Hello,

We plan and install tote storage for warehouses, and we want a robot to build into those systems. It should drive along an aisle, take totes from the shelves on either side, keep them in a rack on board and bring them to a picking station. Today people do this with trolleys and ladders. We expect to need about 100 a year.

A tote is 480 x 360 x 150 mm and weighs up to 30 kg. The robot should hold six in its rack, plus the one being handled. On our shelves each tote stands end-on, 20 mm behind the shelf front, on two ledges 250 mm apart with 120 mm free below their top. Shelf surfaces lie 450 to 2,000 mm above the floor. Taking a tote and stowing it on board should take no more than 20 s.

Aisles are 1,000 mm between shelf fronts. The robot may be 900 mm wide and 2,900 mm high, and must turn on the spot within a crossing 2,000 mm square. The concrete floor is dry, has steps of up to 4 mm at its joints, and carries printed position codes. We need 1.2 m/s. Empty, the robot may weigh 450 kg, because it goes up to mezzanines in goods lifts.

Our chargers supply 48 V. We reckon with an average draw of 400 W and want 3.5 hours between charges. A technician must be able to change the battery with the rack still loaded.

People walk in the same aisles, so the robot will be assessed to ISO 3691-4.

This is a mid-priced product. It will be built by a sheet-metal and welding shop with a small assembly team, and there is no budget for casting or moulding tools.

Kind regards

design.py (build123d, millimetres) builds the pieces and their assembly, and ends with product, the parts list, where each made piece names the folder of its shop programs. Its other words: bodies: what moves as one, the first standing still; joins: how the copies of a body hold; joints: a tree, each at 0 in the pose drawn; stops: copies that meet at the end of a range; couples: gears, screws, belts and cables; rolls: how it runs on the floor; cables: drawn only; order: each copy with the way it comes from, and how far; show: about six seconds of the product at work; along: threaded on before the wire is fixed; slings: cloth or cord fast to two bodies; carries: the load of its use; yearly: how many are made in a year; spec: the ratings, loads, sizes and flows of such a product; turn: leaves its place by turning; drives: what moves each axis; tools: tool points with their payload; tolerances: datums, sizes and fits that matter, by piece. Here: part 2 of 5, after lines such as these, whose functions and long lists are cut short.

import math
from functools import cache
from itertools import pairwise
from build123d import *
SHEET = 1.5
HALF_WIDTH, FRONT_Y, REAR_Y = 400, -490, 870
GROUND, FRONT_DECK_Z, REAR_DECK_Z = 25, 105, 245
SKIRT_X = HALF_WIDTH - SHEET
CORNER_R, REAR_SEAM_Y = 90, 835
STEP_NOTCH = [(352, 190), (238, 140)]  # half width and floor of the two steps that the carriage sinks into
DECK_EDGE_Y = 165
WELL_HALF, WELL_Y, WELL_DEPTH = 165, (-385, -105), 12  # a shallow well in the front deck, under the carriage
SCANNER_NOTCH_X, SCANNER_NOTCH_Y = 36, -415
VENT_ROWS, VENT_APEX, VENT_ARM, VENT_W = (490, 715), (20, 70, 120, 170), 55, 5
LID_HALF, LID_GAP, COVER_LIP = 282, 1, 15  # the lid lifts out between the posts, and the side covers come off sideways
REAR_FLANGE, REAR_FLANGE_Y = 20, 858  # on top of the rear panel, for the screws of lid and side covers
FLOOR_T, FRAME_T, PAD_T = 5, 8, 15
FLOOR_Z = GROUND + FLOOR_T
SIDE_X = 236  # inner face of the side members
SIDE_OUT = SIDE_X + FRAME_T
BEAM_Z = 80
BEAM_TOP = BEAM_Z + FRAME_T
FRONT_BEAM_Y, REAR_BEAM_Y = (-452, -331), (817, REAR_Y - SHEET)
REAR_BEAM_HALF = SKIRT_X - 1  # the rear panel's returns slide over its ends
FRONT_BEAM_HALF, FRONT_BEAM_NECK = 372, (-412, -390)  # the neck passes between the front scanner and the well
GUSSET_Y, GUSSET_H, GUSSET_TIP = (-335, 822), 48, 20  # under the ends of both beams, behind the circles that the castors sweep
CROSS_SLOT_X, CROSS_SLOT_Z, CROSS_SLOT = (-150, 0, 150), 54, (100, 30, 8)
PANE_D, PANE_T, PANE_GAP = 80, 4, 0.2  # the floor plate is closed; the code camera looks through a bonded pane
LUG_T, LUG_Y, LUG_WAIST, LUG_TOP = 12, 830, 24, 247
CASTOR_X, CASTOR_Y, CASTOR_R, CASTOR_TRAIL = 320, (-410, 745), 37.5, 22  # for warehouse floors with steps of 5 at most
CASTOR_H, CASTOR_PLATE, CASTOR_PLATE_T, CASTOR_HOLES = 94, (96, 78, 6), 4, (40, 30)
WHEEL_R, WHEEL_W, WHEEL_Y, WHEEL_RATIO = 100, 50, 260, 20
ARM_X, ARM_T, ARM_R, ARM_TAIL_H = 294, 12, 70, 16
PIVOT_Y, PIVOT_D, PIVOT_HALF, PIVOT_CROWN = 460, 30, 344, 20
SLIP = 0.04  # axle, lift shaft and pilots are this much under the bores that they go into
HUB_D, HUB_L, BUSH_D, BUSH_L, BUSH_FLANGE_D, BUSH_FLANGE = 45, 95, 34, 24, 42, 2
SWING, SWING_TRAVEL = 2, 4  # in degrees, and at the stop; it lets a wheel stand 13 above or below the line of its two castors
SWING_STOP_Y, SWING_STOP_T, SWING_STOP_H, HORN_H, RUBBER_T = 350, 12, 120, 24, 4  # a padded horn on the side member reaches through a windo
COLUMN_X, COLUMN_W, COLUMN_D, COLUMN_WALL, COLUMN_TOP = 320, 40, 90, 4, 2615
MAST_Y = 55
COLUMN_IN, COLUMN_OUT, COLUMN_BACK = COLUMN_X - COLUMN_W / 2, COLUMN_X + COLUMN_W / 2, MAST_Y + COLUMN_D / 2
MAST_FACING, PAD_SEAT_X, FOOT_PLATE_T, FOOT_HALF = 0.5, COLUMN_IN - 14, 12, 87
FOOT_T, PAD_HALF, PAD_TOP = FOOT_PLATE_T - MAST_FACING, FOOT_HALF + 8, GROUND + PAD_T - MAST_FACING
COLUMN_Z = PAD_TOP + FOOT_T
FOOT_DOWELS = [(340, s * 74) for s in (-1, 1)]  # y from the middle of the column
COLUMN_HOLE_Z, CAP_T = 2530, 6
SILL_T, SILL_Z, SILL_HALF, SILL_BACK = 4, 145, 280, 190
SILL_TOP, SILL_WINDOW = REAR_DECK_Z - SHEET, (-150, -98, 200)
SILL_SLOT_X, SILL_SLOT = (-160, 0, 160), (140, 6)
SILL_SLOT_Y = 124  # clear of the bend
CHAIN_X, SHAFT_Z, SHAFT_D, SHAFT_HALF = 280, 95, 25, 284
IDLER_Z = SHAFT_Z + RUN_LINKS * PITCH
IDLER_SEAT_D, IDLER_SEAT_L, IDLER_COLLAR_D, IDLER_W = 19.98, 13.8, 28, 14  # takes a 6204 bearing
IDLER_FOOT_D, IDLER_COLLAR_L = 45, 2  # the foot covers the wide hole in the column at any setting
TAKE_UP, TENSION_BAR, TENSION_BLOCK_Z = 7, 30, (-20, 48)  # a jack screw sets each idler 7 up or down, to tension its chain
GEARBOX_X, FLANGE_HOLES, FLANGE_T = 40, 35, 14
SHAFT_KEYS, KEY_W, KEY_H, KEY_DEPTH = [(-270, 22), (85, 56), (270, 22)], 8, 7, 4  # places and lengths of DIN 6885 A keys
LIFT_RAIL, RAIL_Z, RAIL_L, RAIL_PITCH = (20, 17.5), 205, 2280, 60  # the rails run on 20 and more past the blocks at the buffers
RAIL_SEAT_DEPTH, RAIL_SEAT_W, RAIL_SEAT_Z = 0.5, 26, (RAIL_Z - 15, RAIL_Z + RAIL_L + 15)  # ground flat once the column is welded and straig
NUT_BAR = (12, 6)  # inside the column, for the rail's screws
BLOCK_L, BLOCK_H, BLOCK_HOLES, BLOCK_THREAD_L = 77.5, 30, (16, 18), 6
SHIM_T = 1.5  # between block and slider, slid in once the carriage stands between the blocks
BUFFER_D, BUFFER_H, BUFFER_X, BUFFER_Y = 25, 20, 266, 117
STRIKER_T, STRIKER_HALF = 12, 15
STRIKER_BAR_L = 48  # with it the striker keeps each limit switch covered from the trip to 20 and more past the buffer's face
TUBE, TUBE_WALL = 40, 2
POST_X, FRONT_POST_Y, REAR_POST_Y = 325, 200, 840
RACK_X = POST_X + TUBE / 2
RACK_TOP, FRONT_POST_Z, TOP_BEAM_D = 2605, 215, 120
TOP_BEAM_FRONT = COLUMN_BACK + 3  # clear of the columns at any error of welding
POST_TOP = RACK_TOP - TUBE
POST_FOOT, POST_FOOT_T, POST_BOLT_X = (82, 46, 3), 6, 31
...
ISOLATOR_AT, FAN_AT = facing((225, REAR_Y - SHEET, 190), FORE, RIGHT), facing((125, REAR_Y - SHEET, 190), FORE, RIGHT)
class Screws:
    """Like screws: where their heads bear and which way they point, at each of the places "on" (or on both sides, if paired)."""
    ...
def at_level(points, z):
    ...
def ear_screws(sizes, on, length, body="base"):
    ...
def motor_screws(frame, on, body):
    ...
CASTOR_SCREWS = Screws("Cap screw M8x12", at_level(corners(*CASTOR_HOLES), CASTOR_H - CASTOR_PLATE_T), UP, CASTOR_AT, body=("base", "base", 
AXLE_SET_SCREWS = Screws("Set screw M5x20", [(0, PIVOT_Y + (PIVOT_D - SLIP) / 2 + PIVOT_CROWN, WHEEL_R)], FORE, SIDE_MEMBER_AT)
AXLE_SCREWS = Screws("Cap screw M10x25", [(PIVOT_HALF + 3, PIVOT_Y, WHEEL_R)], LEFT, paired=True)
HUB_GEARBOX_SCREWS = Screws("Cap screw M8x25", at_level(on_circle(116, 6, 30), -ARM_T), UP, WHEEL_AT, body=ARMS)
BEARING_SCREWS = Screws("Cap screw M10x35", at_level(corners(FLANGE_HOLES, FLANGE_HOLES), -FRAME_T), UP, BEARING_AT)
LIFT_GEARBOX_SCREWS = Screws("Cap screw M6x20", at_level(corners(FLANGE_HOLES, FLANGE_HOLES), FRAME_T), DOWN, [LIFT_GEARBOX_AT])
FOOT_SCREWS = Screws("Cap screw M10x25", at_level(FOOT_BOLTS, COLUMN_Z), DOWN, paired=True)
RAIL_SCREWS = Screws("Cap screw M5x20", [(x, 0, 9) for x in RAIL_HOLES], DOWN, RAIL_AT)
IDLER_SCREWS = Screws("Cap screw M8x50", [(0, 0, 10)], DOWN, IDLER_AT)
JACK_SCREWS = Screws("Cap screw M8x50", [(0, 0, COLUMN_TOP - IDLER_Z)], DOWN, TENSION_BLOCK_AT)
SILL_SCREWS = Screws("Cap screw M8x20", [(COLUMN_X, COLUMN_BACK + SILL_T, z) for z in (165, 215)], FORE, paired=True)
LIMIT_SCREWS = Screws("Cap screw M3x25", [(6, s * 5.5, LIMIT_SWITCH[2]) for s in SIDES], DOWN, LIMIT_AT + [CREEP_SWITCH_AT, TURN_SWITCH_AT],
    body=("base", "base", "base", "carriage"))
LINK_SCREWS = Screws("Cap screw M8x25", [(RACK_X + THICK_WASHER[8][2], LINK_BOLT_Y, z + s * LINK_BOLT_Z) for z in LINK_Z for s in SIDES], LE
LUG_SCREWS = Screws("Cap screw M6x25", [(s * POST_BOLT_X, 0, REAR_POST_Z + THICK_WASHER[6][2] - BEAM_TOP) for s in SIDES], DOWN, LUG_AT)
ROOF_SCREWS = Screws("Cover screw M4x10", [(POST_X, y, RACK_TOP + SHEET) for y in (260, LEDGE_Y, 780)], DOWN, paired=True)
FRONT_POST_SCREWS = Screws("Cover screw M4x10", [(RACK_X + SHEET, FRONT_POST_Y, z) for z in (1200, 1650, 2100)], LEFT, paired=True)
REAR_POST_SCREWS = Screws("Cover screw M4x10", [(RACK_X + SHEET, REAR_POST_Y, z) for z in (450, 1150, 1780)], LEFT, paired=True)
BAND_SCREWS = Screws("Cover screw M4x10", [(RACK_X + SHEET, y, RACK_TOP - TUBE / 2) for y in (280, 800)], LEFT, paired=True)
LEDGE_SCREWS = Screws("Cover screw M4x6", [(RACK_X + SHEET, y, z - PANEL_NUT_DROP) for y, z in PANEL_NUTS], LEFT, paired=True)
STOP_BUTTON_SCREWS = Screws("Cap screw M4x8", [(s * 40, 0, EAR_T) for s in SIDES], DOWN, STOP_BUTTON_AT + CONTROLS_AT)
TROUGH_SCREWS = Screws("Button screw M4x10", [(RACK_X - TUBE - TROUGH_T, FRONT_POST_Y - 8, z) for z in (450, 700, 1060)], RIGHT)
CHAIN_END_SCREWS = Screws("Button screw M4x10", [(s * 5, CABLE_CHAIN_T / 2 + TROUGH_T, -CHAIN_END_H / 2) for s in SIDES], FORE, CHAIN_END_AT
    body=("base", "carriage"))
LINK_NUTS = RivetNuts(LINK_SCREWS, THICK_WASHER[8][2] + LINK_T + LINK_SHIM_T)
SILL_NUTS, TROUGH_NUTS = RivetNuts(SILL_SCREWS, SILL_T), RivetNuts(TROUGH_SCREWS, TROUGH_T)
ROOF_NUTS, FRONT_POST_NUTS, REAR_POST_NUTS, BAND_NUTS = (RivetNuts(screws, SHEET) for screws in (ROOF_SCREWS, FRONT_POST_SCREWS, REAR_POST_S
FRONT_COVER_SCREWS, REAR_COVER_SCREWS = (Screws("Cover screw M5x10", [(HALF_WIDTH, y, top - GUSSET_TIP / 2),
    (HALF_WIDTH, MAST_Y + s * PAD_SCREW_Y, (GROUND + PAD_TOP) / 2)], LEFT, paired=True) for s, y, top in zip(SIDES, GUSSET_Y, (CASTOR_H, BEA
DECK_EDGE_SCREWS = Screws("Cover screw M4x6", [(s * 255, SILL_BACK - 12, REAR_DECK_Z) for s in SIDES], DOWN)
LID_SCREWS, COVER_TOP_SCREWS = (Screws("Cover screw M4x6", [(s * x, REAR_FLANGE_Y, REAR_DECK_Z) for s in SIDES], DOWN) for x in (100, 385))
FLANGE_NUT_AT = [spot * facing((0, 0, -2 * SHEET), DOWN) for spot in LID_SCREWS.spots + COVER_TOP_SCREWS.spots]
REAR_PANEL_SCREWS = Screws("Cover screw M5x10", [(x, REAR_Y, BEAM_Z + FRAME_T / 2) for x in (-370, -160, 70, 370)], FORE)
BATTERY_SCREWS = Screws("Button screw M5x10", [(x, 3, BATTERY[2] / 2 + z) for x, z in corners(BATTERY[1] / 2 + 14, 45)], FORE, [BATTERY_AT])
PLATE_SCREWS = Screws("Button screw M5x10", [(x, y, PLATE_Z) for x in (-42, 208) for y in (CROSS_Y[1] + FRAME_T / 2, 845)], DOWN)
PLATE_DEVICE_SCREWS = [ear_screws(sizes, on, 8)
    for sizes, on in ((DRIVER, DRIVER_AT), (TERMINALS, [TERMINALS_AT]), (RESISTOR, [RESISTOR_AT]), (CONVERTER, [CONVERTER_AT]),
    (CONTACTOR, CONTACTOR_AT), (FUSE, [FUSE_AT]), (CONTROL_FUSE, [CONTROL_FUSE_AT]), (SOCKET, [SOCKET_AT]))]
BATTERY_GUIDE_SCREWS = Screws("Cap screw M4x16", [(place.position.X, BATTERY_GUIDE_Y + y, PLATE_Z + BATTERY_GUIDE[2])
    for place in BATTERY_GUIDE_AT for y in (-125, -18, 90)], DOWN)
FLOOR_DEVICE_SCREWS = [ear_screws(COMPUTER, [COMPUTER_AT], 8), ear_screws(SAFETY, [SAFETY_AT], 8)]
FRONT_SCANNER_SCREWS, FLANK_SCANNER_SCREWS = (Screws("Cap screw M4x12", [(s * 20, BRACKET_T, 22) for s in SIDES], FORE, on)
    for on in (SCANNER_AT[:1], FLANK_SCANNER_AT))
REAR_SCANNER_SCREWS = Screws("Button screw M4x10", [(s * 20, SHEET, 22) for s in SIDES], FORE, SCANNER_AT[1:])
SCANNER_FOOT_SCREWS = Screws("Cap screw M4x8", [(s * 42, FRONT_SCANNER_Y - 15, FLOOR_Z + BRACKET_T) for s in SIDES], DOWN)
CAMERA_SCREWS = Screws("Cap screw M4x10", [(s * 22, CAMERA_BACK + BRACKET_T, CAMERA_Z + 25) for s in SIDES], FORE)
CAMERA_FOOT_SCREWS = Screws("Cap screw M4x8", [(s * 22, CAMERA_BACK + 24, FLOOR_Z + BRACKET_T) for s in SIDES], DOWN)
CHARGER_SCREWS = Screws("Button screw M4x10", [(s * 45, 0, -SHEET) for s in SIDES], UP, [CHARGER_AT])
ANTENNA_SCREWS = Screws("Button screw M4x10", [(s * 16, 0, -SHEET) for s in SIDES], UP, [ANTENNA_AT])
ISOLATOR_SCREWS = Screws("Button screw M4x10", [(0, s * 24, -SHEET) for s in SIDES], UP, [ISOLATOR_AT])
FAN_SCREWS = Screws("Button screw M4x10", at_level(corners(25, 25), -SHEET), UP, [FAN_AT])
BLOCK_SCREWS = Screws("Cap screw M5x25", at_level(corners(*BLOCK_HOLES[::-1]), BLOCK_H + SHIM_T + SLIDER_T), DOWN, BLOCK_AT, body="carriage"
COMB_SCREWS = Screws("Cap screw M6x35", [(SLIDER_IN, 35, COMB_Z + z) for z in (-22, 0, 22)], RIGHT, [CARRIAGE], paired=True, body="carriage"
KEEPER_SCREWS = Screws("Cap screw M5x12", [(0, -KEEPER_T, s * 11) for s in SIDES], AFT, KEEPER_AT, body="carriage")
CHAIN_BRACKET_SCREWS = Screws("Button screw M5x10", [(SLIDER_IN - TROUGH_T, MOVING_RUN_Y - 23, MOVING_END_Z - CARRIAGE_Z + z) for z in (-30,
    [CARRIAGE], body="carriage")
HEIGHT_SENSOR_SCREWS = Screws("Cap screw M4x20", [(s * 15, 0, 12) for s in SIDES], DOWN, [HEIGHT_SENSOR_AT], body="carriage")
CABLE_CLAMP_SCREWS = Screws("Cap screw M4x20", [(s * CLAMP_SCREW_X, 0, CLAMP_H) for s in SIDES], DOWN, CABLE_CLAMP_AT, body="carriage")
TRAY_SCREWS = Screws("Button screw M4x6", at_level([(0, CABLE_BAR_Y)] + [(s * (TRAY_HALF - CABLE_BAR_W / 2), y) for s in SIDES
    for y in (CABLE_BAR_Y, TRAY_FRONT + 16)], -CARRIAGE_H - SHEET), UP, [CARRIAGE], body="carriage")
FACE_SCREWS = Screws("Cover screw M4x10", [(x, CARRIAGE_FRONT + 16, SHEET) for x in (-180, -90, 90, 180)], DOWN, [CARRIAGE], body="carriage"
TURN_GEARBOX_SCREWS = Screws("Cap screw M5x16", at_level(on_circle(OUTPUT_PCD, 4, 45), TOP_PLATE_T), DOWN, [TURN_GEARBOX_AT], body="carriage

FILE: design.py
INNER_RING_SCREWS = Screws("Cap screw M6x20", at_level(on_circle(INNER_RING_PCD, 8, 22.5), -TOP_PLATE_T), UP, [RING_AT], body="carriage")
SMALL_DRIVER_SCREWS = ear_screws(SMALL_DRIVER, SMALL_DRIVER_AT, 10, ("carriage", "fork"))

OUTER_RING_SCREWS = Screws("Cap screw M6x20", at_level(on_circle(OUTER_RING_PCD, 6, 30), PLATE_T), DOWN, [FORK], body="fork")
DOG_SCREW = Screws("Cap screw M8x25", [(0, 0, -PLATE_T)], UP, [DOG_AT], body="fork")
CABLE_POST_SCREWS = Screws("Countersunk screw M5x20", [(0, s * 15, PLATE_T) for s in SIDES], DOWN, [CABLE_POST_AT], body="fork")
FORK_CLAMP_SCREWS = Screws("Button screw M4x25", [(s * CLAMP_SCREW_X, 0, CLAMP_H) for s in SIDES], DOWN, [FORK_CLAMP_AT], body="fork")
BED_SCREWS = Screws("Cap screw M5x40", [(0, y, BED_GRIP) for y in BED_SCREW_Y], DOWN, BED_AT, body="fork")
BED_BLOCK_SCREWS = Screws("Cap screw M3x8", at_level(corners(MINI_HOLES, MINI_HOLES), MINI_H + BED_BLOCK_GRIP), DOWN, MINI_BLOCK_AT[:4], body="fork")
DECK_BLOCK_SCREWS = Screws("Countersunk screw M3x18", at_level(corners(MINI_HOLES, MINI_HOLES), MINI_H + DECK_T), DOWN, MINI_BLOCK_AT[4:], body="deck")
MINI_RAIL_HOLES = [MINI_PITCH * (k + 0.25) for k in range(-7, 7)]
MINI_RAIL_SCREWS = Screws("Cap screw M3x12", [(x, 0, 5) for x in MINI_RAIL_HOLES], DOWN, MINI_RAIL_AT, body="middle")
RACK_SCREWS = Screws("Cap screw M4x20", [(-MIDDLE_HALF - RACK_W, y, MIDDLE_MID) for y in (-200, -120, -40, 40, 120, 200)], RIGHT, [FORK], body="middle")
PULLEY_SCREWS = Screws("Cap screw M5x40", [(ECCENTRIC, 0, 31)], DOWN, PULLEY_AT, body="middle")
BED_CLAMP_SCREWS = Screws("Button screw M4x16", [(s * CLAMP_HOLES, 0, CLAMP_T) for s in SIDES], DOWN, CLAMP_AT[:1], body="fork")
DECK_CLAMP_SCREWS = Screws("Button screw M4x25", [(s * CLAMP_HOLES, 0, CLAMP_T) for s in SIDES], DOWN, CLAMP_AT[1:], body="deck")
CLAMP_POST_SCREWS = Screws("Cap screw M5x20", [(BELT_X + s * 10, CLAMP_Y, 0) for s in SIDES], UP, [FORK], body="fork")
STOP_POST_SCREWS = Screws("Cap screw M6x20", [(0, s * 8, -PLATE_T) for s in SIDES], UP, [STOP_POST_AT], body="fork")
STOP_LUG_SCREWS = Screws("Cap screw M6x35", [(0, 0, STOP_LUG_H)], DOWN, STOP_SLEEVE_AT, body="middle")
DECK_STOP_SCREWS = Screws("Countersunk screw M3x20", [(s * 9, 0, DECK_T) for s in SIDES], DOWN, [DECK_STOP_AT], body="deck")
MOUNT_SCREWS = Screws("Cap screw M5x20", [(REACH_FACE_X + PLATE_T / 2, REACH_Y + s * 31, 0) for s in SIDES], UP, [FORK], body="fork")
REACH_GEARBOX_SCREWS = Screws("Cap screw M5x20", at_level(on_circle(OUTPUT_PCD, 4, 45), PLATE_T), DOWN, [REACH_GEARBOX_AT], body="fork")
REACH_MOTOR_SCREWS = motor_screws(FRAME_60, [REACH_MOTOR_AT], "fork")
REACH_PINION_SCREW = Screws("Set screw M4x5", [(OUTPUT_D / 2 + 2 + 5, 0, 18)], LEFT, [REACH_GEARBOX_AT], body="reach pinion")
GUARD_SCREWS = Screws("Button screw M5x10", [(FORK_HALF - 17, y, PLATE_T + GUARD_T) for y in (-150, -45, 60, 160)], DOWN, [FORK], paired=True, body="fork")
FORK_CAMERA_SCREWS = Screws("Cap screw M4x16", [(s * 12, 0, -PLATE_T) for s in SIDES], UP, [FORK_CAMERA_AT], body="fork")
TOTE_SENSOR_SCREWS = ear_screws(TOTE_SENSOR, [TOTE_SENSOR_AT, HOME_SENSOR_AT], 10, "fork")


# ---------------------------------------------------------------- features


def side_plane(x):
    return Plane.YZ.offset(x)


def front_plane(y):
    """Sketch axes x and z; it extrudes forward from y."""
    return Plane.XZ.offset(-y)


def level(z):
    return Plane.XY.offset(z)


def rounding(before, corner, after, radius):
    """Start, middle and end of the arc that rounds a corner."""
    u, v = (before - corner).normalized(), (after - corner).normalized()
    half = math.radians(u.get_angle(v)) / 2
    return [corner + u * (radius / math.tan(half)), corner + (u + v).normalized() * (radius / math.sin(half) - radius), corner + v * (radius / math.tan(half))]


def outline(plane, points):
    """A sketch through points (u, v); (u, v, radius) rounds that corner."""
    flat = [Vector(p[0], p[1]) for p in points]
    runs = [rounding(flat[k - 1], flat[k], flat[(k + 1) % len(flat)], p[2]) if len(p) > 2 else [flat[k]] for k, p in enumerate(points)]
    with BuildSketch(plane) as sketch:
        with BuildLine():
            for run, following in zip(runs, runs[1:] + runs[:1]):
                if len(run) > 1:
                    ThreePointArc(*run)
                if (following[0] - run[-1]).length > 1e-6:
                    Line(run[-1], following[0])
        make_face()
    return sketch.sketch


def plate(plane, points, thickness, mode=Mode.ADD):
    extrude(outline(plane, points), amount=thickness, dir=plane.z_dir, mode=mode)


def oblong(u0, u1, v0, v1, radius=None):
    return [(u, v, radius) if radius else (u, v) for u, v in ((u0, v0), (u1, v0), (u1, v1), (u0, v1))]


def window(u, v, sizes, grown=0):
    """A rounded oblong of (width, height, radius) about u, v."""
    width, height, radius = sizes
    return oblong(u - width / 2 - grown, u + width / 2 + grown, v - height / 2 - grown, v + height / 2 + grown, radius + grown)


def symmetric(half):
    """An outline from its right half."""
    return half + [(-p[0], *p[1:]) for p in reversed(half)]


def fold(plane, path, thickness, length, radius=None):
    """Folded sheet, length long. The path runs along one face, and the metal lies to its left."""
    radius = radius or thickness
    flat = [Vector(p) for p in path]
    ways = [(b - a).normalized() for a, b in zip(flat, flat[1:])]
    lefts = [Vector(-way.Y, way.X) for way in ways]
    near, far = [path[0]], [tuple(flat[0] + lefts[0] * thickness)[:2]]
    for k in range(1, len(path) - 1):
        inward = ways[k - 1].cross(ways[k]).Z > 0
        mitre = (lefts[k - 1] + lefts[k]) * (thickness / (1 + lefts[k - 1].dot(lefts[k])))
        near.append((*path[k], radius + thickness * inward))
        far.append((*tuple(flat[k] + mitre)[:2], radius + thickness * (not inward)))
    plate(plane, near + [path[-1], tuple(flat[-1] + lefts[-1] * thickness)[:2]] + far[::-1], length)


def block(x0, x1, y0, y1, z0, z1, mode=Mode.ADD):
    with Locations(((x0 + x1) / 2, (y0 + y1) / 2, (z0 + z1) / 2)):
        Box(abs(x1 - x0), abs(y1 - y0), abs(z1 - z0), mode=mode)


def boss(d, z0, z1, places=(HERE,), mode=Mode.ADD):
    with Locations(*[place * Pos(0, 0, (z0 + z1) / 2) for place in places]):
        Cylinder(d / 2, abs(z1 - z0), mode=mode)


def bore(d, z0, z1, places=(HERE,)):
    boss(d, z0, z1, places, CUT)


def spots(points):
    return [Pos(x, y, 0) for x, y in points]


def slots(plane, places, length, width, depth, angle=0):
    with BuildSketch(plane) as sketch:
        with Locations(*places):
            SlotOverall(length, width, rotation=angle)
    extrude(sketch.sketch, amount=depth, dir=plane.z_dir, mode=CUT)


def turned(profile):
    """A body of revolution about z through (radius, z)."""
    revolve(outline(Plane.XZ, profile), Axis.Z)


def rod(d, z0, z1, lead):
    """The profile of a rod with chamfered ends."""
    return [(0, z0), (d / 2 - lead, z0), (d / 2, z0 + lead), (d / 2, z1 - lead), (d / 2 - lead, z1), (0, z1)]


def box_tube(plane, width, height, wall, length, radius=None):
    radius = 1.5 * wall if radius is None else radius
    plate(plane, oblong(-width / 2, width / 2, -height / 2, height / 2, radius), length)
    plate(plane, oblong(wall - width / 2, width / 2 - wall, wall - height / 2, height / 2 - wall, max(radius - wall, 0)), length, CUT)


def clearance_holes(*sets, at=HERE):
    for screws in sets:
        bore(THREAD[screws.size][1], -screws.length, 0, screws.seen_from(at))


def tapped_holes(*sets, at=HERE, past=6):
    """Tapped right through."""
    for screws in sets:
        bore(screws.size, -screws.length - past, 1, screws.seen_from(at))


def rivet_nut_holes(*sets, at=HERE):
    for nuts in sets:
        bore(RIVET_NUT[nuts.size][0], -nuts.length, 0, nuts.seen_from(at))


def blind_threads(size, length, places):
    """Tapped two pitches past length, and drilled three more."""
    pitch = THREAD[size][0]
    core, floor = size - pitch, -length - 5 * pitch
    bore(size, -length - 2 * pitch, 0, places)
    bore(core, floor, 0, places)
    with Locations(*[place * Pos(0, 0, floor) for place in places]):
        Cone(0, core / 2, 0.3 * core, align=(Align.CENTER, Align.CENTER, Align.MAX), mode=CUT)


def blind_tapped_holes(*sets, at=HERE, travel=0):
    for screws in sets:
        blind_threads(screws.size, screws.length + travel, screws.seen_from(at))


def blind_reamed_holes(d, depth, places):
    """Reamed along z to depth, and drilled 0.5 further."""
    core = d - 0.3
    bore(d, 0, depth, places)
    bore(core, 0, depth + 0.5, places)
    with Locations(*[place * Pos(0, 0, depth + 0.5) for place in places]):
        Cone(core / 2, 0, 0.3 * core, align=(Align.CENTER, Align.CENTER, Align.MIN), mode=CUT)


def gear_teeth(z0, z1, module, teeth, backlash, phase=0):
    """A spur wheel with 20 degree involute flanks; at phase 0 a tooth points along x."""
    pitch_r, pressure = module * teeth / 2, math.radians(20)
    base_r, root_r, tip_r = pitch_r * math.cos(pressure), pitch_r - 1.25 * module, pitch_r + module
    start_r = max(base_r, root_r)

    def half_tooth(r):
        roll = math.acos(base_r / max(r, base_r))
        return (math.pi * module / 2 - backlash) / (2 * pitch_r) + math.tan(pressure) - pressure - math.tan(roll) + roll

    def point(r, tooth, side):
        angle = 2 * math.pi * (tooth + phase) / teeth + side * half_tooth(r)
        return r * math.cos(angle), r * math.sin(angle)

    with BuildSketch(level(z0)) as sketch:
        with BuildLine():
            for k in range(teeth):
                for side in SIDES:
                    ThreePointArc(*[point(r, k, side) for r in (start_r, (start_r + 2 * tip_r) / 3 - module / 2, tip_r)])
                    if start_r > root_r:
                        Line(point(root_r, k, side), point(start_r, k, side))
                Line(point(tip_r, k, -1), point(tip_r, k, 1))
                Line(point(root_r, k, 1), point(root_r, k + 1, -1))
        make_face()
    extrude(sketch.sketch, amount=z1 - z0, dir=UP)


def keyway(width, reach, z0, z1):
    block(0, reach, -width / 2, width / 2, z0, z1, CUT)


# ---------------------------------------------------------------- chassis


def make_floor_plate():
    with BuildPart() as floor:
        plate(level(GROUND), symmetric([(SIDE_OUT, FRONT_SCANNER_Y - 30, 20), (SIDE_OUT, REAR_Y - 5)]), FLOOR_T)
        bore(PANE_D + 2 * PANE_GAP, GROUND, FLOOR_Z, [Pos(0, WHEEL_Y, 0)])
        tapped_holes(*FLOOR_DEVICE_SCREWS, SCANNER_FOOT_SCREWS, CAMERA_FOOT_SCREWS)
        bore(3, -FLOOR_T, 0, STANDOFF_AT)
    return floor.part


def make_side_member():
    with BuildPart() as member:
        face, front, mast_top, crown = side_plane(-FRAME_T / 2), FRONT_SCANNER_Y - 10, SILL_Z - 2, PIVOT_D / 2 + PIVOT_CROWN
        plate(face, [
            (front, FLOOR_Z), (REAR_Y - 5, FLOOR_Z), (REAR_Y - 5, BEAM_Z), (PIVOT_Y + crown, BEAM_Z, 8), (PIVOT_Y + crown, WHEEL_R + crown, 25),
            (PIVOT_Y - 50, WHEEL_R + crown, 20),
            (WHEEL_Y + 60, 185, 20), (WHEEL_Y - 60, 185, 20), (WHEEL_Y - 100, mast_top, 20),
            (MAST_Y + 15, mast_top), (MAST_Y + 15, SHAFT_Z - 15, 15), (MAST_Y - 15, SHAFT_Z - 15, 15), (MAST_Y - 15, mast_top),
            (5, mast_top, 5), (5, CASTOR_H, 5), (front, CASTOR_H)], FRAME_T)
        plate(face, oblong(WHEEL_Y - 42, WHEEL_Y + 42, 55, 162, 10), FRAME_T, CUT)  # the wheel motor swings in it
        bore(PIVOT_D, -FRAME_T, FRAME_T, [facing((0, PIVOT_Y, WHEEL_R), RIGHT)])
        clearance_holes(BEARING_SCREWS, at=SIDE_MEMBER_AT[0])
        tapped_holes(AXLE_SET_SCREWS, at=SIDE_MEMBER_AT[0])
    return member.part


def make_cross_member():
    with BuildPart() as member:
        face = front_plane(FRAME_T / 2)
        plate(face, oblong(-SIDE_X, SIDE_X, FLOOR_Z, BEAM_TOP), FRAME_T)
        for x in CROSS_SLOT_X:
            plate(face, window(x, CROSS_SLOT_Z, CROSS_SLOT), FRAME_T, CUT)
        blind_tapped_holes(PLATE_SCREWS, at=CROSS_MEMBER_AT[1])
    return member.part


def make_front_beam():
    with BuildPart() as beam:
        (front, back), (neck_front, neck_back), well = FRONT_BEAM_Y, FRONT_BEAM_NECK, WELL_HALF + 8
        plate(level(CASTOR_H), symmetric([(SCANNER_NOTCH_X + 20, neck_front, 20), (well + 27, front, 20), (FRONT_BEAM_HALF, front, 8),
            (FRONT_BEAM_HALF, back, 5), (well, back, 5), (well, neck_back, 6)]), FRAME_T)
        tapped_holes(CASTOR_SCREWS)
    return beam.part

def make_rear_beam():
    with BuildPart() as beam:
        plate(level(BEAM_Z), oblong(-REAR_BEAM_HALF, REAR_BEAM_HALF, *REAR_BEAM_Y, 5), FRAME_T)
        tapped_holes(PLATE_SCREWS)
        blind_tapped_holes(REAR_PANEL_SCREWS)
        bore(9, -30, 0, [spot for screws in (*PLATE_DEVICE_SCREWS, BATTERY_GUIDE_SCREWS) for spot in screws.spots])  # room for the tips of screws
    return beam.part


def make_mast_pad():
    with BuildPart() as pad:
        plate(level(0), [(SIDE_OUT, -PAD_HALF), (SKIRT_X, -PAD_HALF, 8), (SKIRT_X, PAD_HALF, 8), (SIDE_OUT, PAD_HALF)], PAD_T)
        block(PAD_SEAT_X, SKIRT_X, -PAD_HALF, PAD_HALF, PAD_T - MAST_FACING, PAD_T, CUT)
        tapped_holes(FOOT_SCREWS, at=PAD_AT[1])
        bore(8, 0, PAD_T, spots(FOOT_DOWELS))
        blind_tapped_holes(FRONT_COVER_SCREWS, REAR_COVER_SCREWS, at=PAD_AT[1])
    return pad.part


def make_gearbox_plate():
    with BuildPart() as stand:
        top, half = SHAFT_Z + 45, 48
        plate(side_plane(GEARBOX_X - FRAME_T), [
            (MAST_Y - half, FLOOR_Z), (MAST_Y + half + 30, FLOOR_Z), (MAST_Y + half, top, 5), (MAST_Y + 15, top), (MAST_Y + 15, SHAFT_Z - 15, 15),
            (MAST_Y - 15, SHAFT_Z - 15, 15), (MAST_Y - 15, top), (MAST_Y - half, top, 5)], FRAME_T)
        clearance_holes(LIFT_GEARBOX_SCREWS)
    return stand.part


def make_post_lug():
    with BuildPart() as lug:
        top, half = LUG_TOP - BEAM_TOP, POST_FOOT[0] / 2
        plate(front_plane(LUG_T / 2), symmetric([(LUG_WAIST, 0), (LUG_WAIST, top - 60, 20), (half, top - 30, 20), (half, top)]), LUG_T)
        blind_tapped_holes(LUG_SCREWS, at=LUG_AT[0])
    return lug.part


def make_gusset():
    with BuildPart() as gusset:
        plate(front_plane(FRAME_T / 2), [(SIDE_OUT, 0), (SKIRT_X, 0), (SKIRT_X, -GUSSET_TIP, 3), (SIDE_OUT + 20, -GUSSET_H, 20), (SIDE_OUT, -GUSSET_H)], FRAME_T)
        blind_tapped_holes(FRONT_COVER_SCREWS, at=GUSSET_AT[2])
    return gusset.part


# ---------------------------------------------------------------- swing arms


def make_pivot_axle():
    with BuildPart() as axle:
        turned(rod(PIVOT_D - SLIP, -PIVOT_HALF, PIVOT_HALF, 1))
        blind_tapped_holes(AXLE_SCREWS, at=PIVOT_AXLE_AT)
    return axle.part


def make_swing_arm():
    with BuildPart() as arm:
        face, wheel, castor, pad = side_plane(-ARM_T / 2), WHEEL_Y - PIVOT_Y, CASTOR_Y[1] - PIVOT_Y, CASTOR_H + FRAME_T - WHEEL_R
        tail, belly = castor + CASTOR_PLATE[1] / 2, HUB_D / 2 + 22
        plate(face, [
            (wheel - ARM_R, -ARM_R, ARM_R), (wheel + 20, -ARM_R, 60), (30, -belly, 60), (castor - CASTOR_PLATE[1] / 2 - 10, pad, 20), (tail, pad),
            (tail, pad + ARM_TAIL_H, 5), (0, ARM_R - 15, 60), (wheel + 20, ARM_R, 60), (wheel - ARM_R, ARM_R, ARM_R)], ARM_T)
        plate(face, window(SWING_STOP_Y - PIVOT_Y, 0, (SWING_STOP_T + 12, HORN_H + 2 * (RUBBER_T + SWING_TRAVEL), 4)), ARM_T, CUT)
        bore(HUB_D + 0.4, -ARM_T, ARM_T, [facing((0, 0, 0), RIGHT)])
        bore(90.6, -ARM_T, ARM_T, [facing((0, wheel, 0), RIGHT)])
        clearance_holes(HUB_GEARBOX_SCREWS, at=ARM_AT[0])
    return arm.part


def make_arm_hub():
    with BuildPart() as hub:
        r, seat, end = HUB_D / 2, BUSH_D / 2, HUB_L / 2
        turned([(seat + 0.5, -end), (r - 1, -end), (r, 1 - end), (r, end - 1), (r - 1, end), (seat + 0.5, end), (seat, end - 0.5), (seat, 0.5 - end)])
    return hub.part


def make_castor_pad():
    with BuildPart() as pad:
        plate(level(CASTOR_H), window(0, 0, CASTOR_PLATE), FRAME_T)
        tapped_holes(CASTOR_SCREWS, at=CASTOR_AT[2])
    return pad.part


def make_swing_stop():
    with BuildPart() as stop:
        neck, tip = ARM_X - ARM_T / 2 - 8, ARM_X + ARM_T / 2 + 3
        upper = [(tip, HORN_H / 2, 2), (neck, HORN_H / 2, 6), (SIDE_OUT + 10, SWING_STOP_H / 2, 5), (SIDE_OUT, SWING_STOP_H / 2)]
        plate(front_plane(SWING_STOP_T / 2), upper + [(x, -z, *more) for x, z, *more in reversed(upper)], SWING_STOP_T)
    return stop.part


def make_ring(outer, inner, height):
    with BuildPart() as ring:
        boss(outer, 0, height)
        bore(inner, 0, height)
    return ring.part


def make_rubber_stop():
    with BuildPart() as pad:
        block(-ARM_T / 2, ARM_T / 2, -SWING_STOP_T / 2, SWING_STOP_T / 2, 0, RUBBER_T)
    return pad.part


# ---------------------------------------------------------------- covers


def make_front_deck():
    with BuildPart() as deck:
        fold(side_plane(-HALF_WIDTH), [(0, REAR_DECK_Z), (0, FRONT_DECK_Z), (FRONT_Y, FRONT_DECK_Z)], SHEET, 2 * HALF_WIDTH)
        plan = [(HALF_WIDTH, 2 * SHEET), (HALF_WIDTH, FRONT_Y, CORNER_R), (SCANNER_NOTCH_X, FRONT_Y), (SCANNER_NOTCH_X, SCANNER_NOTCH_Y, 4)]
        plate(level(0), symmetric(plan), REAR_DECK_Z, Mode.INTERSECT)
        (wide, upper), (narrow, lower) = STEP_NOTCH
        plate(front_plane(SHEET), symmetric([(wide, REAR_DECK_Z), (wide, upper, 2), (narrow, upper, 2), (narrow, lower, 2)]), SHEET, CUT)
        plate(level(FRONT_DECK_Z - SHEET), oblong(-WELL_HALF, WELL_HALF, *WELL_Y, 3), SHEET, CUT)
    return deck.part


def make_deck_well():
    with BuildPart() as well:
        (front, back), floor, top, bend = WELL_Y, FRONT_DECK_Z - WELL_DEPTH, FRONT_DECK_Z - SHEET, SHEET
        fold(front_plane(back - bend), [(WELL_HALF, top), (WELL_HALF, floor), (-WELL_HALF, floor), (-WELL_HALF, top)], SHEET, back - front - 2 * bend)
        fold(side_plane(bend - WELL_HALF), [(back, top), (back, floor), (front, floor), (front, top)], SHEET, 2 * (WELL_HALF - bend))
    return well.part


def make_front_skirt():
    with BuildPart() as skirt:
        path = [(-HALF_WIDTH, 0), (-HALF_WIDTH, FRONT_Y), (HALF_WIDTH, FRONT_Y), (HALF_WIDTH, 0)]
        fold(level(GROUND), path, SHEET, FRONT_DECK_Z - SHEET - GROUND, CORNER_R - SHEET)
        clearance_holes(FRONT_COVER_SCREWS)
    return skirt.part


def make_rear_cover():
    """The lid of the electrical bay."""
    with BuildPart() as lid:
        top, lip = level(REAR_DECK_Z - SHEET), REAR_DECK_Z - COVER_LIP
        fold(front_plane(REAR_Y), [(LID_HALF, lip), (LID_HALF, REAR_DECK_Z), (-LID_HALF, REAR_DECK_Z), (-LID_HALF, lip)], SHEET, REAR_Y - DECK_EDGE_Y)
        for s in SIDES:
            for y0, y1 in ((DECK_EDGE_Y, SILL_BACK + 5), (REAR_Y - REAR_FLANGE - 5, REAR_Y)):  # its ends lie flat on the bottom beam and the rear panel
                block(s * (LID_HALF - 2 * SHEET), s * LID_HALF, y0, y1, lip, REAR_DECK_Z, CUT)
            for lean in SIDES:
                places = [(s * (x + VENT_ARM / 2), y + lean * (VENT_ARM / 2 + VENT_W)) for x in VENT_APEX for y in VENT_ROWS]
                slots(top, places, VENT_ARM * math.sqrt(2), VENT_W, SHEET, 45 * s * lean)
        clearance_holes(DECK_EDGE_SCREWS, LID_SCREWS)
    return lid.part


def make_right_side_cover():
    with BuildPart() as cover:
        inner, lip = LID_HALF + LID_GAP, REAR_DECK_Z - COVER_LIP
        fold(front_plane(REAR_Y), [(HALF_WIDTH, GROUND), (HALF_WIDTH, REAR_DECK_Z), (inner, REAR_DECK_Z), (inner, lip)], SHEET, REAR_Y - SHEET)
        mast, post_back = STEP_NOTCH[0][0], FRONT_POST_Y + TUBE / 2 + 4
        lug, lug_front, lug_back = POST_X + POST_FOOT[0] / 2 + 3, LUG_Y - LUG_T / 2 - 3, STOP_LEAD_Y + GROMMET_HOLE - 1
        plate(level(lip), [(0, 0), (mast, 0), (mast, post_back, 3), (0, post_back)], COVER_LIP, CUT)
        plate(level(lip), [(0, lug_front), (lug, lug_front, 3), (lug, lug_back, 3), (0, lug_back)], COVER_LIP, CUT)
        block(inner, inner + 2 * SHEET, lug_back, REAR_Y, lip, REAR_DECK_Z, CUT)
        block(HALF_WIDTH - 2 * SHEET, HALF_WIDTH, REAR_SEAM_Y, REAR_Y, GROUND, REAR_DECK_Z, CUT)
        clearance_holes(REAR_COVER_SCREWS, COVER_TOP_SCREWS)
    return cover.part


def make_left_side_cover():
    with BuildPart() as cover:
        add(mirror(make_right_side_cover(), Plane.YZ, mode=Mode.PRIVATE))
    return cover.part


def make_rear_panel():
    with BuildPart() as panel:
        path = [(HALF_WIDTH, REAR_SEAM_Y + 1), (HALF_WIDTH, REAR_Y), (-HALF_WIDTH, REAR_Y), (-HALF_WIDTH, REAR_SEAM_Y + 1)]
        top, bend = REAR_DECK_Z - SHEET, 2 * SHEET
        fold(level(GROUND), path, SHEET, top - bend - GROUND)
        fold(side_plane(bend - HALF_WIDTH), [(REAR_Y, GROUND), (REAR_Y, top), (REAR_Y - REAR_FLANGE, top)], SHEET, 2 * (HALF_WIDTH - bend))
        for s in SIDES:
            block(s * SKIRT_X, s * HALF_WIDTH, REAR_SEAM_Y + 1, REAR_Y - bend, GROUND, top)
        face, half = front_plane(REAR_Y), BATTERY[1] / 2 + 3
        plate(face, oblong(BATTERY_X - half, BATTERY_X + half, PLATE_Z - 1, PLATE_Z + BATTERY[2] + 2, 2), SHEET, CUT)
        slots(face, [(FAN_AT.position.X, FAN_AT.position.Z + 8 * k) for k in range(-2, 3)], 40, 5, SHEET)
        for d, place in ((22.5, ISOLATOR_AT), (18, CHARGER_AT), (12, ANTENNA_AT), (12, facing((0, REAR_Y, SCANNER_Z + 10), AFT))):
            bore(d, -5, 5, [place])
        bore(CLINCH_HOLE[5], -10, 0, BATTERY_SCREWS.spots)
        bore(CLINCH_HOLE[4], -SHEET, 0, FLANGE_NUT_AT)
        clearance_holes(REAR_PANEL_SCREWS, REAR_SCANNER_SCREWS, CHARGER_SCREWS, ANTENNA_SCREWS, ISOLATOR_SCREWS, FAN_SCREWS)
    return panel.part


# ---------------------------------------------------------------- electrical bay


def make_electrical_plate():
    with BuildPart() as tray:
        plate(level(BEAM_TOP), oblong(-PLATE_HALF, PLATE_HALF, PLATE_FRONT, PANEL_BACK, 5), PLATE_Z - BEAM_TOP)
        plate(level(BEAM_TOP), oblong(*BATTERY_WINDOW, 15), PLATE_Z - BEAM_TOP, CUT)
        clearance_holes(PLATE_SCREWS)
        tapped_holes(*PLATE_DEVICE_SCREWS, BATTERY_GUIDE_SCREWS)
    return tray.part


def make_battery_guide():
    with BuildPart() as guide:
        (x, y, z), (flare, ramp) = (size / 2 for size in BATTERY_GUIDE), BATTERY_LEAD_IN
        plate(level(-z), [(-x, -y), (x, -y), (x, y), (flare - x, y), (-x, y - ramp)], 2 * z)
        clearance_holes(BATTERY_GUIDE_SCREWS, at=BATTERY_GUIDE_AT[1])
    return guide.part


def make_scanner_bracket():
    with BuildPart() as bracket:
        back = FRONT_SCANNER_Y + BRACKET_T
        fold(side_plane(-52), [(back - 30, FLOOR_Z), (back, FLOOR_Z), (back, SCANNER_Z + 34)], BRACKET_T, 104)
        clearance_holes(FRONT_SCANNER_SCREWS, SCANNER_FOOT_SCREWS)
    return bracket.part


def make_flank_bracket():
    with BuildPart() as bracket:
        (width, leg, flange), tilt = FLANK_BRACKET, math.radians(FLANK_TILT)
        fold(front_plane(width / 2), [(-leg * math.sin(tilt), -leg * math.cos(tilt)), (0, 0), (flange, 0)], BRACKET_T, width)
        clearance_holes(FLANK_SCANNER_SCREWS, at=FLANK_BRACKET_AT[1])
    return bracket.part


def make_camera_bracket():
    with BuildPart() as bracket:
        fold(side_plane(-32), [(CAMERA_BACK, CAMERA_Z + 40), (CAMERA_BACK, FLOOR_Z), (CAMERA_BACK + 35, FLOOR_Z)], BRACKET_T, 64)
        clearance_holes(CAMERA_SCREWS, CAMERA_FOOT_SCREWS)
    return bracket.part


def make_io_board():
    with BuildPart() as board:
        plate(level(0), oblong(-BOARD_L / 2, BOARD_L / 2, -BOARD_W / 2, BOARD_W / 2), BOARD_T)
        bore(3.2, 0, BOARD_T, spots(corners(*BOARD_HOLES)))
    return board.part


# ---------------------------------------------------------------- mast


def make_right_column():
    at = COLUMN_AT[1]
    with BuildPart() as column:
        box_tube(level(0), COLUMN_W, COLUMN_D, COLUMN_WALL, COLUMN_TOP - CAP_T - COLUMN_Z)
        plate(side_plane(-COLUMN_W / 2), oblong(-RAIL_SEAT_W / 2, RAIL_SEAT_W / 2, *(z - COLUMN_Z for z in RAIL_SEAT_Z)), RAIL_SEAT_DEPTH, CUT)
        clearance_holes(RAIL_SCREWS, at=at)
        rivet_nut_holes(LINK_NUTS, SILL_NUTS, at=at)
        bore(THREAD[8][1] + 2 * TAKE_UP, -COLUMN_WALL, 0, [facing((-COLUMN_W / 2, 0, IDLER_Z - COLUMN_Z), LEFT)])
        bore(14, -10, 0, [facing((0, -COLUMN_D / 2, COLUMN_HOLE_Z - COLUMN_Z), FORE)])
    return column.part


def make_left_column():
    with BuildPart() as column:
        add(mirror(make_right_column(), Plane.YZ, mode=Mode.PRIVATE))
        tapped_holes(LIMIT_SCREWS, at=COLUMN_AT[0])
        bore(GROMMET_HOLE, -10, 0, [COLUMN_AT[0].inverse() * place for place in COLUMN_GROMMET_AT])  # for the limit switches' leads
    return column.part


def make_mast_foot():
    with BuildPart() as foot:
        plate(level(0), oblong(COLUMN_IN - 8, COLUMN_OUT + 45, -FOOT_HALF, FOOT_HALF, 8), FOOT_T)
        clearance_holes(FOOT_SCREWS, at=FOOT_AT[1])
        bore(8, 0, FOOT_T, spots(FOOT_DOWELS))
    return foot.part


def make_column_cap():
    with BuildPart() as cap:
        plate(level(0), window(0, 0, (COLUMN_W, COLUMN_D, 1.5 * COLUMN_WALL)), CAP_T)
        clearance_holes(JACK_SCREWS, at=CAP_AT[1])
    return cap.part


def make_tension_block():
    with BuildPart() as tension:
        block(-TENSION_BAR / 2, TENSION_BAR / 2, -TENSION_BAR / 2, TENSION_BAR / 2, *TENSION_BLOCK_Z)
        tapped_holes(IDLER_SCREWS, at=TENSION_BLOCK_AT[1], past=TENSION_BAR)
        blind_tapped_holes(JACK_SCREWS, at=TENSION_BLOCK_AT[1], travel=TAKE_UP)
    return tension.part


def make_nut_bar():
    with BuildPart() as bar:
        wall = COLUMN_WALL - RAIL_SEAT_DEPTH
        block(0, RAIL_L, -NUT_BAR[0] / 2, NUT_BAR[0] / 2, -wall - NUT_BAR[1], -wall)
        tapped_holes(RAIL_SCREWS, at=RAIL_AT[0])
    return bar.part


def make_buffer_lug():
    with BuildPart() as lug:
        inner, outer, back = BUFFER_X - STRIKER_HALF, COLUMN_OUT - 6, BUFFER_Y + STRIKER_HALF
        plate(level(-STRIKER_T / 2), [(inner, COLUMN_BACK, STRIKER_HALF), (outer, COLUMN_BACK), (outer, back, 6), (inner, back, STRIKER_HALF)], STRIKER_T)
        bore(8, -STRIKER_T, STRIKER_T, spots([(BUFFER_X, BUFFER_Y)]))
    return lug.part


def make_bottom_beam():
    with BuildPart() as beam:
        fold(side_plane(-SILL_HALF), [(SILL_BACK, SILL_TOP), (COLUMN_BACK, SILL_TOP), (COLUMN_BACK, SILL_Z)], SILL_T, 2 * SILL_HALF)
        web = front_plane(COLUMN_BACK + SILL_T)
        block(-COLUMN_OUT, COLUMN_OUT, COLUMN_BACK, COLUMN_BACK + SILL_T, SILL_Z, SILL_TOP - 2 * SILL_T)
        plate(web, [(SILL_WINDOW[0], SILL_Z), (SILL_WINDOW[1], SILL_Z), (SILL_WINDOW[1], SILL_WINDOW[2], 3), (SILL_WINDOW[0], SILL_WINDOW[2], 3)], SILL_T, CUT)
        slots(level(SILL_TOP - SILL_T), [(x, SILL_SLOT_Y) for x in SILL_SLOT_X], *SILL_SLOT, SILL_T)
        clearance_holes(SILL_SCREWS)
        tapped_holes(DECK_EDGE_SCREWS)
        bore(LIMIT_SCREWS.size, -LIMIT_SCREWS.length, 0, LIMIT_SCREWS.rows[2])
    return beam.part


def make_lift_shaft():
    with BuildPart() as shaft:
        turned(rod(SHAFT_D - SLIP, -SHAFT_HALF, SHAFT_HALF, 1))
        for z, length in SHAFT_KEYS:
            slots(side_plane(SHAFT_D / 2 - KEY_DEPTH), [(0, z)], length, KEY_W, KEY_DEPTH, 90)
    return shaft.part


def make_idler_axle():
    with BuildPart() as axle:
        turned(rod(IDLER_FOOT_D, CHAIN_X - COLUMN_IN, -IDLER_W / 2 - IDLER_COLLAR_L, 0.5))
        turned(rod(IDLER_COLLAR_D, -IDLER_W, -IDLER_W / 2, 0.5))
        turned(rod(IDLER_SEAT_D, -IDLER_W, IDLER_SEAT_L - IDLER_W / 2, 0.5))
        clearance_holes(IDLER_SCREWS, at=IDLER_AT[0])
    return axle.part


def make_cable_trough():
    with BuildPart() as trough:
        post, back = RACK_X - TUBE, FIXED_RUN_Y + CABLE_CHAIN_T / 2 + TROUGH_T
        path = [(post, FRONT_POST_Y - 17), (post, back), (CABLE_CHAIN_X - CABLE_CHAIN_W / 2 - 2, back)]
        fold(level(TROUGH_Z), path, TROUGH_T, FIXED_END_Z - TROUGH_Z)
        clearance_holes(TROUGH_SCREWS, CHAIN_END_SCREWS)
    return trough.part


# ---------------------------------------------------------------- rack


def make_front_post(side):
    at = FRONT_POST_AT[side > 0]
    with BuildPart() as post:
        box_tube(level(0), TUBE, TUBE, TUBE_WALL, POST_TOP - FRONT_POST_Z)
        rivet_nut_holes(FRONT_POST_NUTS, TROUGH_NUTS, at=at)
        if side > 0:
            bore(GROMMET_HOLE, -10, 0, [at.inverse() * place for place in FRONT_GROMMET_AT])  # for the stop button's lead
    return post.part


def make_left_front_post():
    return make_front_post(-1)


def make_right_front_post():
    return make_front_post(1)


def make_right_rear_post():
    at = REAR_POST_AT[1]
    with BuildPart() as post:
        box_tube(level(0), TUBE, TUBE, TUBE_WALL, POST_TOP - REAR_POST_Z)
        rivet_nut_holes(REAR_POST_NUTS, at=at)
        bore(GROMMET_HOLE, -10, 0, [at.inverse() * POST_GROMMET_AT[1]])  # for the stop button's lead
    return post.part


def make_left_rear_post():
    with BuildPart() as post:
        add(mirror(make_right_rear_post(), Plane.YZ, mode=Mode.PRIVATE))
    return post.part


def make_post_foot():
    with BuildPart() as foot:
        plate(level(-POST_FOOT_T), window(0, 0, POST_FOOT), POST_FOOT_T)
        bore(POST_BOLT_HOLE, -LUG_SCREWS.length, 0, LUG_SCREWS.seen_from(REAR_POST_AT[0]))
        bore(GROMMET_HOLE, -POST_FOOT_T, 0, spots([(0, STOP_LEAD_Y - REAR_POST_Y)]))
    return foot.part


def make_post_shim():
    with BuildPart() as shim:
        face, half = level(-POST_FOOT_T - POST_SHIM_T), GROMMET_HOLE / 2 + 3
        plate(face, window(0, 0, POST_FOOT), POST_SHIM_T)
        plate(face, oblong(-half, half, STOP_LEAD_Y - REAR_POST_Y - half, TUBE, 4), POST_SHIM_T, CUT)
        clearance_holes(LUG_SCREWS, at=REAR_POST_AT[0])
    return shim.part


def make_button_plate():
    with BuildPart() as carrier:
        plate(level(-BUTTON_PLATE_T), oblong(-52, 52, -22, BUTTON_PLATE_REACH, 6), BUTTON_PLATE_T)
        tapped_holes(STOP_BUTTON_SCREWS, at=STOP_BUTTON_AT[0])
    return carrier.part


def make_top_beam():
    with BuildPart() as beam:
        box_tube(side_plane(-RACK_X), TOP_BEAM_D, TUBE, TUBE_WALL, 2 * RACK_X)
        for x, y, d in TOP_BEAM_HOLES:
            bore(d, -TUBE / 2, 0, [Pos(x, y - TOP_BEAM_AT.position.Y, 0)])
    return beam.part


def make_right_roof_rail():
    with BuildPart() as rail:
        box_tube(front_plane(PANEL_BACK), TUBE, TUBE, TUBE_WALL, PANEL_BACK - TOP_BEAM_FRONT - TOP_BEAM_D)
        rivet_nut_holes(ROOF_NUTS, BAND_NUTS, at=ROOF_RAIL_AT[1])
    return rail.part


def make_left_roof_rail():
    with BuildPart() as rail:
        add(mirror(make_right_roof_rail(), Plane.YZ, mode=Mode.PRIVATE))
    return rail.part


def make_rear_rail():
    with BuildPart() as rail:
        box_tube(side_plane(TUBE - RACK_X), TUBE, TUBE, TUBE_WALL, 2 * (RACK_X - TUBE))
        bore(VENT_D, 0, TUBE)
    return rail.part


def make_link_plate():
    with BuildPart() as link:
        post, half = FRONT_POST_Y - TUBE / 2, LINK_H / 2
        plate(side_plane(-LINK_T / 2), [(LINK_FRONT, -half, 6), (post, -half), (post, half), (LINK_FRONT, half, 6)], LINK_T)
        bore(LINK_BOLT_HOLE, -LINK_SCREWS.length, 0, LINK_SCREWS.seen_from(LINK_AT[0])[:2])
    return link.part


def make_link_shim():  # its holes take the heads of the rivet nuts
    with BuildPart() as shim:
        plate(side_plane(-LINK_SHIM_T / 2), window(0, 0, (2 * (LINK_BOLT_Y - LINK_FRONT), LINK_H, 6)), LINK_SHIM_T)
        bore(LINK_BOLT_HOLE, -LINK_SCREWS.length, 0, LINK_SCREWS.seen_from(LINK_SHIM_AT[0])[:2])
    return shim.part

def make_ledge():
    with BuildPart() as ledge:
        x, y, bend = LEDGE_W / 2, LEDGE_L / 2, 2 * SHEET
        fold(front_plane(y - bend), [(x, -LEDGE_LIP), (x, 0), (-x, 0), (-x, -LEDGE_LIP)], SHEET, LEDGE_L - 2 * bend)
        fold(side_plane(bend - x), [(y, -LEDGE_LIP), (y, 0), (-y, 0), (-y, -LEDGE_LIP)], SHEET, LEDGE_W - 2 * bend)
        for s in SIDES:
            block(-x, x, s * (y - SHEET), s * y, -LEDGE_LIP, -bend)
        bore(CLINCH_HOLE[4], -SHEET, 0, [facing((x, s * PANEL_NUT_Y, STRIP_T - PANEL_NUT_DROP), RIGHT) for s in SIDES])
        bore(LEDGE_HOLE_D, -SHEET, 0, spots([(LEDGE_HOLE_X - LEDGE_X, s * LEDGE_HOLE_Y) for s in SIDES]))
    return ledge.part


def make_right_guide():
    with BuildPart() as guide:
        x, back = GUIDE_X - LEDGE_X, LEDGE_L / 2 - SHEET
        fold(front_plane(back - 15), [(x, GUIDE_H), (x, 0), (x + 27, 0)], SHEET, LEDGE_L - 65)
        fold(level(2 * SHEET), [(x - 35, back), (x, back), (x, 35 - back), (x + 13, 7 - back)], SHEET, GUIDE_H - 2 * SHEET)  # end stop and lead-in
    return guide.part


def make_left_guide():
    with BuildPart() as guide:
        add(mirror(make_right_guide(), Plane.YZ, mode=Mode.PRIVATE))
    return guide.part


def make_grip_strip():
    with BuildPart() as strip:
        block(-STRIP_W / 2, STRIP_W / 2, -STRIP_L / 2, STRIP_L / 2, 0, STRIP_T)
    return strip.part


def make_side_panel(points, screws):
    with BuildPart() as panel:
        plate(side_plane(-SHEET / 2), [(*point, 3) for point in points], SHEET)
        clearance_holes(*screws, LEDGE_SCREWS, at=PANEL_AT[0])
    return panel.part


def make_upper_panel():
    return make_side_panel(UPPER_PANEL, [FRONT_POST_SCREWS, BAND_SCREWS])


def make_lower_panel():
    return make_side_panel(LOWER_PANEL, [REAR_POST_SCREWS])


def make_roof():
    with BuildPart() as roof:
        plate(level(RACK_TOP), oblong(-RACK_X - SHEET, RACK_X + SHEET, PANEL_FRONT, PANEL_BACK, 3), SHEET)
        clearance_holes(ROOF_SCREWS)
    return roof.part


# ---------------------------------------------------------------- carriage


def make_slider(side):  # its outer face is milled after welding
    at = SLIDER_AT[side > 0]
    with BuildPart() as slider:
        plate(side_plane(-SLIDER_T / 2), oblong(*SLIDER_Y, -CARRIAGE_H - 2, SLIDER_TOP, 6), SLIDER_T)
        clearance_holes(BLOCK_SCREWS, COMB_SCREWS, at=at)
        blind_tapped_holes(HEIGHT_SENSOR_SCREWS, CHAIN_BRACKET_SCREWS, CABLE_CLAMP_SCREWS, KEEPER_SCREWS, at=at)
    return slider.part


def make_left_slider():
    return make_slider(-1)


def make_right_slider():
    return make_slider(1)


def make_block_shim():
    with BuildPart() as shim:
        plate(level(BLOCK_H), window(0, 0, (50, 44, 2)), SHIM_T)
        clearance_holes(BLOCK_SCREWS, at=BLOCK_AT[0])
    return shim.part


def make_striker():  # meets the upper buffer; with its bar it is what the limit switches sense
    with BuildPart() as striker:
        inner, outer, back = BUFFER_X - STRIKER_HALF, BUFFER_X + STRIKER_HALF, BUFFER_Y + STRIKER_HALF
        plate(level(-STRIKER_T / 2), [(inner, MAST_Y, 3), (SLIDER_X, MAST_Y, 3), (SLIDER_X, COLUMN_BACK, 3), (outer, COLUMN_BACK, 3),
            (outer, back, 3), (inner, back, 3)], STRIKER_T)
    return striker.part


def make_striker_bar():  # meets the lower buffer
    with BuildPart() as bar:
        block(-STRIKER_HALF, STRIKER_HALF, -STRIKER_HALF, STRIKER_HALF, -STRIKER_BAR_L, 0)
    return bar.part


def make_turn_stop():
    with BuildPart() as stop:
        plate(level(-TURN_STOP_T), [(-RING_H / 2, -15), (RING_H / 2 - 3, -15, 6), (RING_H / 2 - 3, 15, 6), (-RING_H / 2, 15)], TURN_STOP_T)
        bore(8, -TURN_STOP_T, 0)
    return stop.part


def make_cable_bar():  # its two legs lie along the arms and carry the tray
    with BuildPart() as bar:
        leg, front, half = TRAY_HALF - CABLE_BAR_W, TRAY_FRONT + 6, CABLE_BAR_W / 2
        plate(level(-CARRIAGE_H), symmetric([(leg, CABLE_BAR_Y - half, 8), (leg, front, 5), (TRAY_HALF, front), (TRAY_HALF, CABLE_BAR_Y + half)]), CABLE_BAR_T)
        tapped_holes(CABLE_CLAMP_SCREWS, TRAY_SCREWS, at=CARRIAGE)
    return bar.part


def make_cable_tray():
    with BuildPart() as tray:
        floor, half = -CARRIAGE_H - SHEET, TRAY_HALF - 2
        fold(side_plane(-half), [(TRAY_FRONT, floor + TRAY_RIM), (TRAY_FRONT, floor), (CABLE_BAR_Y + CABLE_BAR_W / 2, floor)], SHEET, 2 * half)
        clearance_holes(TRAY_SCREWS, at=CARRIAGE)
        bore(7, floor, -CARRIAGE_H, spots([(UNDER_THE_RING + s * CLAMP_SCREW_X, CABLE_BAR_Y) for s in SIDES]))  # room for the tips of the clamp's screws
    return tray.part


def make_cross_tube():
    with BuildPart() as tube:
        box_tube(side_plane(-SLIDER_IN), CROSS_TUBE_D, CROSS_TUBE_H, CROSS_TUBE_WALL, 2 * SLIDER_IN)
        bore(VENT_D, -CROSS_TUBE_H, 0)
    return tube.part


def make_carriage_arm():
    with BuildPart() as arm:
        face = side_plane(-CHEEK_T / 2)
        plate(face, oblong(CARRIAGE_FRONT + 4, CHEEK_BACK, -CARRIAGE_H, -TOP_PLATE_T), CHEEK_T)
        for y, length in CHEEK_SLOTS:
            plate(face, oblong(y - length / 2, y + length / 2, CHEEK_SLOT_Z - 13, CHEEK_SLOT_Z + 13, 8), CHEEK_T, CUT)
        bore(7, -CHEEK_T, CHEEK_T, [facing((0, y, CHEEK_SLOT_Z), RIGHT) for y in CHEEK_HOLES])
    return arm.part


def make_carriage_rib():
    with BuildPart() as rib:
        Box(2 * (CARRIAGE_HALF - CHEEK_T), *CARRIAGE_RIB, align=(Align.CENTER, Align.CENTER, Align.MAX))
    return rib.part


def make_arm_trim():
    with BuildPart() as trim:
        plate(side_plane(-TRIM_T / 2), oblong(TRIM_FRONT, CHEEK_BACK, -TRIM_H, 0, 1), TRIM_T)
    return trim.part


def make_carriage_plate():
    with BuildPart() as top:
        face = level(-TOP_PLATE_T)
        plate(face, oblong(-CARRIAGE_HALF, CARRIAGE_HALF, CARRIAGE_FRONT + 4, MAST_Y), TOP_PLATE_T)
        plate(face, oblong(-180, -60, -170, -5, 20), TOP_PLATE_T, CUT)  # saves weight
        plate(face, window(*CABLE_HOLE, CABLE_SLOT), TOP_PLATE_T, CUT)
        bore(RING_HOLE_D, -TOP_PLATE_T, 0, [Pos(0, TURN_Y, 0)])
        bore(RING_SEAT_D, -RING_SEAT_DEPTH, 0, [Pos(0, TURN_Y, 0)])  # this seat and the pilot's bore fix the mesh
        bore(OUTPUT_PILOT, -TOP_PLATE_T, 0, [Pos(0, TURN_PINION_Y, 0)])
        bore(THREAD[8][1], -TOP_PLATE_T, 0, spots(FIXTURE_HOLES + [CLAMP_ACCESS]))
        clearance_holes(INNER_RING_SCREWS, TURN_GEARBOX_SCREWS, at=CARRIAGE)
        tapped_holes(FACE_SCREWS, LIMIT_SCREWS, at=CARRIAGE)
        bore(4, -20, 0, SMALL_DRIVER_SCREWS.seen_from(CARRIAGE)[:2])
    return top.part
